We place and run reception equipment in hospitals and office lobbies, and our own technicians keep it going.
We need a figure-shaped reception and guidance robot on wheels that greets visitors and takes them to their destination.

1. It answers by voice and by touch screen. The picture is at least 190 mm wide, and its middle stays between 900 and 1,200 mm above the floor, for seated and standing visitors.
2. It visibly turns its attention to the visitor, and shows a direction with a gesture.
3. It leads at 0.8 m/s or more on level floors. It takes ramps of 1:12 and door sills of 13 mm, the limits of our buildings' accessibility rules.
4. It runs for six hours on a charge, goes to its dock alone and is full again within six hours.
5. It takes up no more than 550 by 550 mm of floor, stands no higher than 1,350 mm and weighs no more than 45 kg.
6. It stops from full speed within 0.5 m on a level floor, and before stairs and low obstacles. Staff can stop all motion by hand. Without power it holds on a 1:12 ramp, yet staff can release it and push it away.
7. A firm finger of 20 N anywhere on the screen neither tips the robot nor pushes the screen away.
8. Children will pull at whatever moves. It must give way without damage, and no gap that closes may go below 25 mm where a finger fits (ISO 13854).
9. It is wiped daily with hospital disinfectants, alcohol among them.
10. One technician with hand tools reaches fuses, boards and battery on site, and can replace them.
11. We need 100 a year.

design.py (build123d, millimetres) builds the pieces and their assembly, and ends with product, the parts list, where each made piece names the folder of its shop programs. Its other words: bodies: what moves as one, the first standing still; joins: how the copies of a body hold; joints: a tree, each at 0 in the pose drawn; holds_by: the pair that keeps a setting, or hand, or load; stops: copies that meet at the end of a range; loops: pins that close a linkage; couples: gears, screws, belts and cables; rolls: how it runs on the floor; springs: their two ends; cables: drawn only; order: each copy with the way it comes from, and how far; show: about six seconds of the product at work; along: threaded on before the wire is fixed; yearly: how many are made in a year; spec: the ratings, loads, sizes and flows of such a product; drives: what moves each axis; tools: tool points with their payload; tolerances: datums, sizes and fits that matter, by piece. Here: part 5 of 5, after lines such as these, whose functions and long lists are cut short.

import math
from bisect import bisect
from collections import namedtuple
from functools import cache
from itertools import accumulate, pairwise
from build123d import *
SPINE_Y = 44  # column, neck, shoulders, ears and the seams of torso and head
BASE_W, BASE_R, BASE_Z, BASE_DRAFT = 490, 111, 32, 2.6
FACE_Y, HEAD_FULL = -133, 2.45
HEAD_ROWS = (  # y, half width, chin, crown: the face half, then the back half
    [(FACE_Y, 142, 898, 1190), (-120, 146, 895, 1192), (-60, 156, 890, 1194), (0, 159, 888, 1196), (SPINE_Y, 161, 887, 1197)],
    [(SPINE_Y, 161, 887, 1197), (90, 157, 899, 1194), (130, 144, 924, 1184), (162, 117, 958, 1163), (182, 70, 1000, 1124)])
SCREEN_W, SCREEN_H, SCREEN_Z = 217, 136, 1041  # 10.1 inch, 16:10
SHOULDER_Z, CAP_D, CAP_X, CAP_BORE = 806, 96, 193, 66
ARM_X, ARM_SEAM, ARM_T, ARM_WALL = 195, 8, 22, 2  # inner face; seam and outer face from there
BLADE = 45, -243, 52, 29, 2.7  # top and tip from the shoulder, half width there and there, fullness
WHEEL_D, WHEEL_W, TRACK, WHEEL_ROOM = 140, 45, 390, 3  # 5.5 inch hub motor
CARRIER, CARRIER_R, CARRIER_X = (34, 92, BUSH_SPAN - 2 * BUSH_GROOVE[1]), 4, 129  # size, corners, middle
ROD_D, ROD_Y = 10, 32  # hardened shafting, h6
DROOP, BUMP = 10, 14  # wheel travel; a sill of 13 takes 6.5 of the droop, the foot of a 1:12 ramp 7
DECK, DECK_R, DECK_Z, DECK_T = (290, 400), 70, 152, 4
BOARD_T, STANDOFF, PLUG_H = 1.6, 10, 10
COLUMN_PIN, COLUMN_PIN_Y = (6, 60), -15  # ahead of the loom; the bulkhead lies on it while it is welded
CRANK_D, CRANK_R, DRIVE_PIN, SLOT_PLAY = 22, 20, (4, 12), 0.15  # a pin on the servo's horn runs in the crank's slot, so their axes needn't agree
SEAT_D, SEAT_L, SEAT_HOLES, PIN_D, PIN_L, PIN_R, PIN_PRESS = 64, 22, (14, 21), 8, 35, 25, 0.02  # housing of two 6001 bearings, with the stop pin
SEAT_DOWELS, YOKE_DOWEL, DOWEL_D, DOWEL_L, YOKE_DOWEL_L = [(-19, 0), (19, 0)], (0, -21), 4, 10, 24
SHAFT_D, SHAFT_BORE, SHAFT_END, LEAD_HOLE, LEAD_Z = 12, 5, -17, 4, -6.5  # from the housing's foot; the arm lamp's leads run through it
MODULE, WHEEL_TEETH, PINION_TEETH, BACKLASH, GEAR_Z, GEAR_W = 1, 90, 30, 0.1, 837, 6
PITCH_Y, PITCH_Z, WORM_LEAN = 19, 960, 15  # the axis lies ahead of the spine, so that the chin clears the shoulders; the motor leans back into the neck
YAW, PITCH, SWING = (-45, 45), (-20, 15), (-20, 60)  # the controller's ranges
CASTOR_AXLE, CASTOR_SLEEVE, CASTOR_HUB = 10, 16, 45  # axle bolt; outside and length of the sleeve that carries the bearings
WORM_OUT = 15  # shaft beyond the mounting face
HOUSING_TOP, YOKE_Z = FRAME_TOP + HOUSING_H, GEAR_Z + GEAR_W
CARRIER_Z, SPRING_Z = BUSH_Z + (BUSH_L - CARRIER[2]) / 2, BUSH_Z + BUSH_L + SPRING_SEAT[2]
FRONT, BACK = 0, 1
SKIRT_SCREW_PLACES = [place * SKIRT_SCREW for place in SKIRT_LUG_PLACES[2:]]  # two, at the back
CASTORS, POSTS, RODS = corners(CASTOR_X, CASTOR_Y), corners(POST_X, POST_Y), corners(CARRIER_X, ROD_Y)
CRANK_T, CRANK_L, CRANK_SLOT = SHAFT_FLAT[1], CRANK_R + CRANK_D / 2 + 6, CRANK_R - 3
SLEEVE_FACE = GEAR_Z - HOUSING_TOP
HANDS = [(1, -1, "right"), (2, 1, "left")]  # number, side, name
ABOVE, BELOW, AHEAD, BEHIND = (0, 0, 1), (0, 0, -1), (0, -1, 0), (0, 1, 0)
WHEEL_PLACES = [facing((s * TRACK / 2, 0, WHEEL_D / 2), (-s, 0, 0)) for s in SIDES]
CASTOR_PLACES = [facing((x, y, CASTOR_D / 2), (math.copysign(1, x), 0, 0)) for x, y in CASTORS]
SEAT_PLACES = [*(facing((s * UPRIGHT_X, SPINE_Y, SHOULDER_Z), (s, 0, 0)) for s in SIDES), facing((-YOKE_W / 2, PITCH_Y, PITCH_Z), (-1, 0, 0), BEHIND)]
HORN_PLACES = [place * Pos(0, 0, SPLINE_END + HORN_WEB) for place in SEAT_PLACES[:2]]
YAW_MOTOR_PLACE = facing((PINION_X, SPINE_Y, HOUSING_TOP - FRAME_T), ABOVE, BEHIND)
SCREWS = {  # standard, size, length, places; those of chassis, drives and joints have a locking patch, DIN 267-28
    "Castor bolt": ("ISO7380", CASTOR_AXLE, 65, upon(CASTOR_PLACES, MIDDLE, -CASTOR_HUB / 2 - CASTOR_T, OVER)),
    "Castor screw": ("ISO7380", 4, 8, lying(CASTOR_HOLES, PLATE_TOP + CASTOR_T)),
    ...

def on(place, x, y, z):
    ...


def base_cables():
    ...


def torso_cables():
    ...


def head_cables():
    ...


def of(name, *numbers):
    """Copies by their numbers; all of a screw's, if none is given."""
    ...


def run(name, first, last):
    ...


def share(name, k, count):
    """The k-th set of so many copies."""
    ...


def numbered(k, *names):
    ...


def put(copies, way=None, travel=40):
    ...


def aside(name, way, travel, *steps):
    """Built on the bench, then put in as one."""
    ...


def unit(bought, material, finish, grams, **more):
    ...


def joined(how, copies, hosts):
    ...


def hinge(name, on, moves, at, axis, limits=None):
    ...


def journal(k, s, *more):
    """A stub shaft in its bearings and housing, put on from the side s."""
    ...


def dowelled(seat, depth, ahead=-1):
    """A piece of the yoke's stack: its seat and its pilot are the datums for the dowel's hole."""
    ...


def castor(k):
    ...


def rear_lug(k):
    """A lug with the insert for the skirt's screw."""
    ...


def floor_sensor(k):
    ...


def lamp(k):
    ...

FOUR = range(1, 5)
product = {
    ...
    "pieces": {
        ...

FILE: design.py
        "Touch glass": unit("capacitive touch glass 10.1 inch, 229 x 149, with clear adhesive, for covers to 3 mm", "glass", "clear", 85),
        "Android board": unit("Android interface board, 4 GB, 12 V 8 W, with audio amplifier", "FR4", "green plastic", 110),
        "Camera": unit("USB camera module, 2 megapixels", "plastic", "black plastic", 14),
        "Mic array": unit("USB microphone array, six elements", "FR4", "green plastic", 12),
        **{name: {"bought": size} for name, size in {
            "Bearing inner": "BEARING 6001", "Bearing outer": "BEARING 6001", "Stop pin": f"ISO2338 {PIN_D}x{PIN_L}", "Foot nut": "CLINCH M6",
            "Castor nut": f"ISO7040 M{CASTOR_AXLE}", "Spring seat": f"ISO7089 M{ROD_D}",
            "Magnet": "MAGNET 6x3", "Insert": "INSERT M4x8", "Clinch nut": "CLINCH M4", "Ear nut": "CLINCH M3", "Lamp nut": "ISO4032 M3", "Panel nut": "ISO4035 M12x1",
            "Shaft clip": "DIN6799 9", "Speaker nut": "CLINCH M3", "Standoff": f"STANDOFF M3x{STANDOFF}",
            "Seat dowel": f"ISO2338 {DOWEL_D}x{DOWEL_L}", "Yoke dowel": f"ISO2338 {DOWEL_D}x{YOKE_DOWEL_L}", "Column pin": "ISO2338 {}x{}".format(*COLUMN_PIN)}.items()},
        **{name: {"bought": f"{kind} {'' if kind == 'TAPPING' else 'M'}{d}x{length}"} for name, (kind, d, length, _) in SCREWS.items()},
    },
    "bodies": {
        "frame": ["Chassis plate-1"],
        **{f"{hand} carrier": [*numbered(k, "Wheel carrier", "Hub motor stator", "Hub motor brake", "Brake release lever"), *share("Bush circlip", k + 2, 2),
                               *(copy for name in ("Bush", "Bush circlip", "Spring seat", "Axle screw") for copy in share(name, k, 2))] for k, _, hand in HANDS},
        **{f"{hand} wheel": numbered(k, "Hub motor rotor", "Tyre") for k, _, hand in HANDS},
        **{f"castor wheel {k}": of("Castor wheel", k) for k in FOUR},
        **{f"{hand} arm": [*numbered(k, "Stub shaft", "Shaft clip", "Lead grommet", "Bearing spacer", "Crank", "Crank screw"), *share("Bearing inner", k, 2),
                           *numbered(k, "Arm inner", "Arm outer", "Lamp strip", "Lamp plug", "Arm lens", "Arm cap"), *share("Flange screw", k, 3), *share("Arm screw", k, 2)]
           for k, _, hand in HANDS},
        **{f"{hand} horn": numbered(k, "Servo output", "Servo horn", "Spline screw", "Drive pin") for k, _, hand in HANDS},
        "pinion": numbered(1, "Yaw motor shaft", "Yaw pinion", "Pinion screw"),
        "neck": [*numbered(1, "Neck sleeve", "Circlip", "Yaw wheel", "Magnet", "Cable clip", "Motor cheek", "Bearing cheek", "Pitch gearbox", "Pitch motor", "Pitch motor tags", "Angle sensor"),
                 *run("Yaw bearing inner", 1, 2), *numbered(3, "Bearing housing", "Stop pin"), *share("Bearing outer", 3, 2), *share("Seat screw", 3, 4),
                 *numbered(1, "Yaw spacer", "Yoke dowel", "Stop tongue", "Neck guard"), *run("Yoke spacer", 1, 4), *share("Seat dowel", 3, 2),
                 *of("Yoke screw"), *of("Pitch motor screw"), *of("Guard screw")],
        "head": [*numbered(1, "Head frame", "Pitch motor shaft", "Slip hub", "Hub screw", "Android board", "Display", "Head front", "Head back", "Visor", "Camera tab", "Camera",
                           "Visor tape", "Touch glass", "Display gasket", "Chin sensor", "Mic gasket", "Mic array", "Ear cover left", "Ear cover right"),
                 *numbered(3, "Stub shaft", "Shaft clip", "Bearing spacer"), *share("Bearing inner", 3, 2), *numbered(2, "Magnet", "Cable clip"), *run("Insert", 10, 13), *run("Clinch nut", 5, 12),
                 *(copy for name in ("Head bracket", "Lamp board", "Lamp bezel", "Lamp lens") for copy in run(name, 1, 2)),
                 *run("Ear nut", 1, 4), *run("Lamp screw", 1, 4), *share("Standoff", 3, 4), *share("Board screw", 3, 4),
                 *(copy for name in ("Head screw", "Tray screw", "Display screw", "Face screw", "Skull screw", "Camera screw") for copy in of(name))],
    },
    "joins": [
        *joined("weld", numbered(1, "Column foot", "Bulkhead", "Column top"), "Column-1"),  # MIG fillets
        *joined("glue", run("Bumper", 1, 4), "Chassis plate-1"),
        *joined("glue", [*run("Cover lug", 1, 5), "Base trim-1"], "Base cover-1"),
        *joined("glue", run("Skirt lug", 1, 2) + run("Seam strip", 1, 2), "Skirt front-1"),
        *joined("glue", numbered(1, "Skirt trim", "Chest trim"), "Waist-1"),
        *joined("glue", numbered(1, "Visor tape", "Chin sensor", "Mic gasket"), "Head front-1"),  # with acrylic adhesive, like the mic array, the pad and the clips
        *joined("glue", numbered(1, "Visor", "Camera tab", "Touch glass", "Display gasket"), numbered(1, "Visor tape", "Visor tape", "Visor", "Display")),
        *joined("glue", numbered(1, "Mic array", "Collar trim", "Sonar sleeve", "Angle sensor"), numbered(1, "Mic gasket", "Collar", "Torso front", "Pitch gearbox")),
        ["Magnet-2", "Stub shaft-3", "glue"],  # this one is magnetised across its diameter
        *joined("glue", ["Battery pad-1", *run("Cable clip", 1, 2)], numbered(1, "Battery strap", "Bearing cheek", "Head frame")),
        *joined("glue", run("Lead clip", 1, 10), ["Deck-1"] * 4 + ["Shoulder plate-1"] * 2 + ["Chassis plate-1"] * 4),
        *joined("glue", run("Lamp bezel", 1, 3), numbered(1, "Ear cover right", "Ear cover left", "Torso front")),
        *joined("snap", run("Lamp lens", 1, 3), run("Lamp bezel", 1, 3)),
        *(j for k in (1, 2) for j in joined("glue", numbered(k, "Lamp strip", "Lamp plug", "Arm lens", "Arm cap"), f"Arm outer-{k}")),  # on tape that peels off for service
        *(j for k in (1, 2, 3) for j in joined("press", [*share("Bearing outer", k, 2), f"Stop pin-{k}"], f"Bearing housing-{k}")),
        *joined("press", run("Seat dowel", 1, 6), ["Shoulder plate-1"] * 4 + ["Bearing cheek-1"] * 2),
        *joined("press", run("Yaw bearing outer", 1, 2), "Neck housing-1"),
        *joined("press", ["Column pin-1", "Yoke dowel-1", *run("Yoke spacer", 1, 4)], ["Column-1", "Neck sleeve-1"] + ["Yaw wheel-1"] * 4),
        *joined("press", ["Sonar-1", *run("Lead grommet", 1, 2)], ["Sonar sleeve-1", *run("Stub shaft", 1, 2)]),
        # Inserts are knurled and set hot; clinch nuts and standoffs are clinched into the sheet
        *joined("press", run("Insert", 1, 15), run("Cover lug", 1, 5) + ["Torso front-1"] * 4 + ["Head front-1"] * 4 + run("Skirt lug", 3, 4)),
        *joined("press", run("Clinch nut", 1, 14), ["Chest bracket-1"] * 4 + of("Head bracket", 1, 1, 2, 2) + ["Head frame-1"] * 4 + ["Neck plate-1"] * 2),
        *joined("press", run("Foot nut", 1, 4) + run("Speaker nut", 1, 8), ["Deck-1"] * 4 + ["Chest bracket-1"] * 8),
        *joined("press", run("Ear nut", 1, 4), "Head frame-1"),
        *joined("press", run("Standoff", 1, 12), ["Chassis plate-1"] * 4 + ["Chest bracket-1"] * 4 + ["Head frame-1"] * 4),
        *joined("snap", [*run("Deck grommet", 1, 5), "Main switch-1"], ["Deck-1"] * 5 + ["Rear panel-1"]),
        *joined("snap", run("Stop socket", 1, 2) + run("Stop plug", 1, 2), ["Chest bracket-1"] * 2 + run("Stop socket", 1, 2)),
    ],
    "joints": [
        *({"name": f"{hand} suspension", "type": "slide", "on": "frame", "moves": f"{hand} carrier", "at": [s * CARRIER_X, ROD_Y, WHEEL_D / 2], "axis": ABOVE,
           "range": [-DROOP, BUMP], "holds_by": "load"} for _, s, hand in HANDS),
        *(hinge(f"{hand} wheel", f"{hand} carrier", f"{hand} wheel", WHEEL_PLACES[k - 1].position, (1, 0, 0)) for k, _, hand in HANDS),
        *(hinge(f"castor roll {k}", "frame", f"castor wheel {k}", CASTOR_PLACES[k - 1].position, (1, 0, 0)) for k in FOUR),
        *(hinge(f"{hand} shoulder", "frame", f"{hand} arm", SEAT_PLACES[k - 1].position, (-1, 0, 0), SWING) for k, _, hand in HANDS),
        *(hinge(f"{hand} servo", "frame", f"{hand} horn", HORN_PLACES[k - 1].position, (-1, 0, 0)) for k, _, hand in HANDS),
        hinge("head yaw", "frame", "neck", (0, SPINE_Y, HOUSING_TOP), ABOVE, YAW),
        hinge("yaw pinion", "frame", "pinion", YAW_MOTOR_PLACE.position, ABOVE),
        hinge("head pitch", "neck", "head", (0, PITCH_Y, PITCH_Z), (1, 0, 0), PITCH),
    ],
    "stops": [stop for k, _, hand in HANDS for stop in (
        {"joint": f"{hand} suspension", "at": -DROOP, "between": [f"Bush-{2 * k}", "Chassis plate-1"]},
        {"joint": f"{hand} suspension", "at": BUMP, "between": numbered(k, "Wheel carrier", "Bump stop")})],
    "loops": [{"between": [f"{hand} arm", f"{hand} horn"], "type": "slot", "at": list(on(SEAT_PLACES[k - 1], CRANK_R, 0, SHAFT_END + CRANK_T / 2)), "axis": [1, 0, 0], "along": [0, 1, 0]}
              for k, _, hand in HANDS],
    "couples": [{"follows": "yaw pinion", "drive": "head yaw", "ratio": -WHEEL_TEETH / PINION_TEETH, "between": ["Yaw pinion-1", "Yaw wheel-1"]}],
    "springs": [{"copy": f"Spring-{k}", "from": ["right carrier" if x < 0 else "left carrier", [x, y, SPRING_Z]], "to": ["frame", [x, y, DECK_Z]]} for k, (x, y) in enumerate(RODS, 1)],
    "rolls": {"along": AHEAD, "wheels": [*([f"{hand} wheel", f"Tyre-{k}"] for k, _, hand in HANDS), *([f"castor roll {k}", f"Castor wheel-{k}"] for k in FOUR)]},
    "drives": [
        *({"joint": f"{hand} wheel", "by": numbered(k, "Hub motor stator", "Hub motor rotor"), "rated": 3, "peak": 7, "speed": 820, "brake": True} for k, _, hand in HANDS),  # 1 m/s ahead, 0.2 astern
        # The servos' torque limit is set to 1.5 N m: a forced arm turns its servo back, which still reads the angle
        *({"joint": f"{hand} shoulder", "by": numbered(k, "Servo case", "Servo output"), "rated": 0.7, "peak": 1.5, "speed": 90, "brake": False} for k, _, hand in HANDS),
        {"joint": "head yaw", "by": numbered(1, "Yaw motor", "Yaw motor shaft"), "rated": 1.9, "peak": 4, "speed": 55, "brake": False},  # 3 to 1; a hand turns it back, as far as the stops
        {"joint": "head pitch", "by": numbered(1, "Pitch gearbox", "Pitch motor shaft"), "rated": 3, "peak": 3, "speed": 40, "brake": True},  # no brake, but a worm that locks itself
    ],
    "tools": [{"on": f"Arm outer-{k}", "at": [s * (ARM_X + ARM_SEAM), SPINE_Y, SHOULDER_Z + BLADE[1]], "payload_kg": 0} for k, s, _ in HANDS],  # the arms only point the way

    # Rails
    #   24 V battery, 27 A peak. Its protection board reads its thermistor, and its gauge reports to the computer. Socket and dock charge it at 29.4 V, 5 A, through a diode
    #     each and fuse F3 (7.5 A): with the computers on, 3.5 A are left, and it is full in under five hours. The computer senses each ahead of its diode, and a charger
    #     in the socket keeps K2 open.
    #   24 V drives, 21 A peak: fuse F1 (25 A), then relays K1 and K2 (30 A) in series, to the wheel driver. Relay K5, fuse F8 (0.25 A) and R1 charge its capacitors first.
    #   24 V brakes, 0.45 A each: from the drives' rail through fuse F9 (2 A) and relay K6, which needs K4, both contacts of the stop button and the driver's brake contact.
    #   24 V switched, 6 A: fuse F2 (10 A) and the main switch, to the converter, and through F4 (1.5 A) to the stop circuit.
    #   12 V, 10 A: converter, on two pins. F5 (3 A) feeds the computer (1.3 A), F6 (3 A) the control board (0.4 A) and the Android board with the display (1.2 A).
    #   12 V motors, 7 A peak: fuse F7 (7.5 A), relay K3 and two cores of the loom. Two 6 V, 3 A step-down converters on the control board feed the servos.
    #   5 V, 0.1 A: regulator on the control board, for its controller, the encoder and the sensors.
    # Stop button: one contact (through the loom) feeds K1, K3, K6 and the self-holding relay K4; the other (on a cable of its own) feeds K2, K5 and the driver's brake
    #   contact. Either cuts the wheels and lets the brakes fall, and so does the watchdog if the computer's heartbeat stops. K4 then stays off until the computer gives a
    #   start pulse, on the operator's word. At each start it closes K1 and K5 singly and reads the drives' rail, where a welded relay shows.
    # To wheel it by hand, pull and lock the two knobs on the rear panel: they lift the brakes without power, and the switches at the levers keep K4 off meanwhile.
    # Hub motors with Hall sensors and encoders: wheel driver, through each axle. Brakes with their switches: power board, one cable each.
    # Drop sensors, rear sonars and dock receiver: the wheel driver's inputs. It, the scanner and the floor sensors: computer, by USB.
    # Yaw motor and encoder: bridge U2, 1.4 A, yaw cable. Pitch motor: bridge U3, 2 A, two leads through the neck sleeve. There are no fans.
    # Servos (one data wire each, both ways), zero sensor, angle sensor, sonar, chest and arm lamps: controller U1, one cable each. The lamps have a fuse of 0.5 A, the head one of 2 A.
    #   The chin sensor shares the angle sensor's bus. U1 keeps the head within NOD_LIMITS, and at a touch under the chin it stops the yaw and lifts the head.
    # Display, camera, microphones and ear lamps: Android board. Its amplifier reaches the loudspeakers through the head cable and the control board.
    "cables": base_cables() + torso_cables() + head_cables(),
    # Service: two screws free the skirt's back, and an angled key then reaches the front's two lug screws beside the seams, and the five cover screws under the rim.
    "order": [
        put("Chassis plate-1"), put(share("Standoff", 1, 4), BELOW), put(run("Bumper", 1, 4), BELOW),
        *(step for k in FOUR for step in castor(k)),
        put(of("Castor screw") + run("Lead clip", 7, 10), ABOVE), put(run("Post", 1, 4) + run("Guide rod", 1, 4), ABOVE), put(of("Post screw"), BELOW),
        *(step for k in range(1, 6) for step in aside(f"cover lug {k}", ABOVE, 40, put(f"Cover lug-{k}"), put(f"Insert-{k}", BELOW))), put(of("Cover screw"), BELOW),
        *(step for k, s, hand in HANDS for step in aside(
            f"{hand} drive", ABOVE, 170, put(f"Wheel carrier-{k}"), put(share("Bush", k, 2), ABOVE, 60), put(share("Bush circlip", k + 2, 2), ABOVE), put(share("Bush circlip", k, 2), BELOW),
            put(numbered(k, "Hub motor stator", "Hub motor rotor", "Hub motor brake", "Brake release lever", "Tyre"), (s, 0, 0), 60), put(share("Axle screw", k, 2), ABOVE))),
        put(share("Rod bolt", 1, 4), BELOW), put(run("Spring seat", 1, 4), ABOVE, 80), put(run("Spring", 1, 4), ABOVE, 80),
        put("Battery tray-1", ABOVE, 130), put("Battery-1", ABOVE, 130),
        *aside("strap", ABOVE, 130, put("Battery strap-1"), put("Battery pad-1", BELOW, 100)), put(of("Strap screw"), ABOVE),
        put(["Rear panel-1", "Power board-1", *run("Drop sensor", 1, 4)], ABOVE, 130),
        put(of("Chassis screw") + run("Sensor screw", 1, 8) + share("Board screw", 1, 4), ABOVE),
        put(numbered(1, "Main switch", "Charging socket", "Charging socket pins", "Dock receiver") + run("Dock contact", 1, 2) + run("Rear sonar", 1, 2), BEHIND),
        put(["Charging socket nut-1", *run("Panel nut", 1, 5)], AHEAD, 20),
        *(put(numbered(k, "Release sleeve", "Release knob"), BEHIND) for k in (1, 2)), put(run("Panel nut", 6, 7), AHEAD),
        *aside("deck", ABOVE, 80, put("Deck-1"), put(run("Foot nut", 1, 4) + run("Lead clip", 1, 4) + run("Bump stop", 1, 2), BELOW),
               put(run("Deck screw", 1, 2) + run("Deck grommet", 1, 5), ABOVE)),
        put(share("Rod bolt", 2, 4), ABOVE), put(run("Deck screw", 3, 6), ABOVE),  # with the wheels hanging, the rod bolts reach their threads and draw the deck down on the springs
        put(numbered(1, "Laser scanner", "Navigation computer", "Wheel driver", "Converter"), ABOVE), *floor_sensor(1), *floor_sensor(2),
        put(of("Case screw") + of("Mount screw") + run("Sensor screw", 9, 10), ABOVE),
        *aside("column", ABOVE, 60, put("Column-1"), put("Column pin-1", (1, 0, 0), 70), put("Bulkhead-1", ABOVE, 340), put("Column foot-1", BELOW), put("Column top-1", ABOVE)),
        put(of("Foot bolt"), ABOVE), put("Grommet-1", AHEAD),
        *aside("base cover", ABOVE, 720, put("Base cover-1"), put("Base trim-1", ABOVE, 150)),  # it is bonded to its lugs where they stand
        *aside("skirt front", AHEAD, 260, put("Skirt front-1"), put(run("Skirt lug", 1, 2), BEHIND, 130), *(put(f"Seam strip-{k}", (-s, 0, 0)) for k, s, _ in HANDS)),
        *rear_lug(1), *rear_lug(2), put(of("Lug screw"), ABOVE),
        put("Skirt back-1", BEHIND, 260), *(put(f"Skirt screw-{k}", place.z_axis.direction) for k, place in enumerate(SKIRT_SCREW_PLACES, 1)),
        *aside("waist", ABOVE, 330, put("Waist-1"), put("Chest trim-1", BELOW, 200), put("Skirt trim-1", BELOW, 130)),
        put(of("Waist screw"), ABOVE),
        *aside("shoulder frame", ABOVE, 130, put("Shoulder plate-1"), put(run("Lead clip", 5, 6), ABOVE),
               *(step for k, s, _ in HANDS for step in (put(share("Seat dowel", k, 2), (s, 0, 0)), *journal(k, s), put(f"Lead grommet-{k}", BELOW, 15),
                                                        put(f"Shoulder cap-{k}", (s, 0, 0)), put([*share("Cap screw", k, 2), f"Crank-{k}"], (-s, 0, 0)))),
               *(step for k, s, hand in HANDS for step in aside(
                   f"{hand} servo", (0, s, 0), 70, put(f"Servo bracket-{k}"), put(numbered(k, "Servo case", "Servo output"), (s, 0, 0)),
                   put(share("Servo screw", k, 4), (s, 0, 0)), put(f"Servo horn-{k}", (s, 0, 0)), put(numbered(k, "Spline screw", "Drive pin"), (s, 0, 0)))),
               *aside("controller", ABOVE, 130, put("Chest bracket-1"), put([*share("Standoff", 2, 4), "Grommet-2", *run("Clinch nut", 1, 4), *run("Speaker nut", 1, 8)], AHEAD),
                      put(run("Stop socket", 1, 2), ABOVE), put("Control board-1", BEHIND), put(share("Board screw", 2, 4), BEHIND),
                      *(put(numbered(k, "Loudspeaker", "Loudspeaker magnet", "Loudspeaker cone", "Loudspeaker terminals"), BEHIND) for k in (1, 2)), put(of("Speaker screw"), BEHIND)),
               put(of("Servo foot screw") + of("Bracket screw") + of("Crank screw"), ABOVE)),
        *aside("yaw drive", ABOVE, 120, put("Neck housing-1"), put(numbered(1, "Yaw bearing inner", "Yaw bearing outer"), ABOVE), put("Yaw spacer-1", BELOW, 80),
               put(numbered(2, "Yaw bearing inner", "Yaw bearing outer"), BELOW, 60),
               *aside("neck plate", ABOVE, 80, put("Neck plate-1"), put([*run("Clinch nut", 13, 14), *run("Yaw stop", 1, 2), "Zero sensor-1"], ABOVE), put("Sensor screw-11", ABOVE),
                      *aside("yaw motor", (1, 0, 0), 50, put("Motor plate-1"), put(numbered(1, "Yaw motor", "Yaw motor shaft"), BELOW), put(of("Yaw motor screw"), ABOVE),
                             put("Yaw pinion-1", ABOVE), put("Pinion screw-1", BEHIND)),
                      put(of("Yaw stop screw") + of("Motor plate screw"), BELOW)),
               put(of("Neck plate screw"), ABOVE), *aside("sleeve", ABOVE, 60, put("Neck sleeve-1"), put("Yoke dowel-1", ABOVE)), put("Circlip-1", BELOW, 50)),
        put(of("Neck bolt"), ABOVE, 110),
        *aside("yaw wheel", ABOVE, 40, put("Yaw wheel-1"), put(["Magnet-1", *run("Yoke spacer", 1, 4)], ABOVE)), put("Stop tongue-1", ABOVE),
        *aside("collar", ABOVE, 100, put("Collar-1"), put("Collar trim-1", ABOVE, 100)),
        put(share("Collar screw", 1, 2), AHEAD), put(share("Collar screw", 2, 2), BEHIND), put("Neck guard-1", ABOVE), put("Motor cheek-1", ABOVE, 90),
        *aside("bearing cheek", ABOVE, 150, put("Bearing cheek-1"), put(share("Seat dowel", 3, 2), (-1, 0, 0))),
        put(of("Yoke screw"), ABOVE), *(put(f"Guard screw-{k}", (s, 0, 0)) for k, s, _ in HANDS),
        {"group": "pitch motor", "steps": [put(numbered(1, "Pitch gearbox", "Pitch motor", "Pitch motor tags", "Pitch motor shaft")), put("Angle sensor-1", (-1, 0, 0))]},
        {"put": ["@pitch motor"], "path": [[-WORM_OUT - 0.5, 0, 0], [0, 0, 130]]},
        put(of("Pitch motor screw"), (1, 0, 0)), put("Slip hub-1", (1, 0, 0)), put("Hub screw-1", ABOVE),
        *journal(3, -1, put("Magnet-2", (1, 0, 0))), put("Cable clip-1", ABOVE, 110),
        *aside("chest", AHEAD, 230, put("Torso front-1"), put(run("Insert", 6, 9), BEHIND), put("Sonar sleeve-1", AHEAD), put("Sonar-1", BEHIND), *lamp(3)),
        put(of("Chest screw"), BEHIND), put(run("Stop plug", 1, 2), ABOVE, 20),
        *aside("back", BEHIND, 160, put("Torso back-1"), put(numbered(1, "Stop button body", "Stop button head"), BEHIND), put("Stop button nut-1", AHEAD), put("Stop button contacts-1", AHEAD)),
        put(of("Back screw"), BEHIND),
        *(step for k, s, hand in HANDS for step in (
            *aside(f"{hand} head bracket", (s, 0, 0), 20, put(f"Head bracket-{k}"), put(share("Clinch nut", k + 2, 2), BELOW)), put(share("Head screw", k, 3), (s, 0, 0)))),
        *aside("head frame", ABOVE, 40, put("Head frame-1"), put(share("Standoff", 3, 4), BELOW), put(run("Clinch nut", 9, 12), AHEAD), put("Cable clip-2", ABOVE),
               *(put(share("Ear nut", k, 2), (-s, 0, 0)) for k, s, _ in HANDS), put("Display-1", AHEAD), put(of("Display screw"), BEHIND), put("Display gasket-1", AHEAD),
               put("Android board-1", ABOVE), put(share("Board screw", 3, 4), ABOVE)),
        put(of("Tray screw"), ABOVE),
        *aside("face", AHEAD, 200, put("Head front-1"), put(run("Insert", 10, 13), BEHIND), put("Chin sensor-1", ABOVE), put("Visor tape-1", AHEAD),
               *aside("visor", AHEAD, 40, put("Visor-1"), put("Touch glass-1", BEHIND)), put("Camera tab-1", AHEAD), put("Camera-1", BEHIND),
               put(of("Camera screw"), BEHIND), put("Mic gasket-1", BELOW), put("Mic array-1", BELOW)),
        put(of("Face screw"), BEHIND), put("Head back-1", BEHIND, 150), put(of("Skull screw"), BEHIND),
        *(step for k, s, hand in HANDS for step in (put(f"Ear cover {hand}-1", (s, 0, 0), 60), *lamp(k))),
        *(put(copies, (s, 0, 0)) for k, s, _ in HANDS for copies in (
            f"Arm inner-{k}", share("Flange screw", k, 3), f"Arm outer-{k}", share("Arm screw", k, 2), numbered(k, "Lamp strip", "Lamp plug"), f"Arm lens-{k}", f"Arm cap-{k}")),
    ],
    "tolerances": {
        "Neck sleeve": dowelled(SLEEVE_FACE, -2),
        **{name: dowelled(0, 2) for name in ("Yaw wheel", "Stop tongue", "Motor cheek")},
        "Bearing cheek": dowelled(0, 2, ahead=1),
    },
    "show": [
        {"light": True, "seconds": 0.3},
        {"move": {"roll": 300, "head pitch": -18}, "seconds": 1.4},
        {"move": {"left shoulder": 55, "right shoulder": 55, "head pitch": 12}, "seconds": 1},
        {"move": {"head yaw": 42, "head pitch": -5, "left shoulder": 60, "right shoulder": -18}, "seconds": 1},
        {"move": {"head yaw": -42, "left shoulder": -18, "right shoulder": 60}, "seconds": 1.6},
        {"move": {"roll": 650, "head yaw": 0, "head pitch": 0, "left shoulder": 0, "right shoulder": 0}, "seconds": 1.4},
    ],
    "spec": {"size": [BASE_W, None, HEAD_ROWS[BACK][0][3]], "volts": 24, "watts": 58, "run_hours": 6,
             "grams": 35000,
             "loads": [{"on": "Visor-1", "newtons": 20, "way": BEHIND, "at": [0, FACE_Y, SCREEN_Z]}]},  # a firm finger on the screen
}
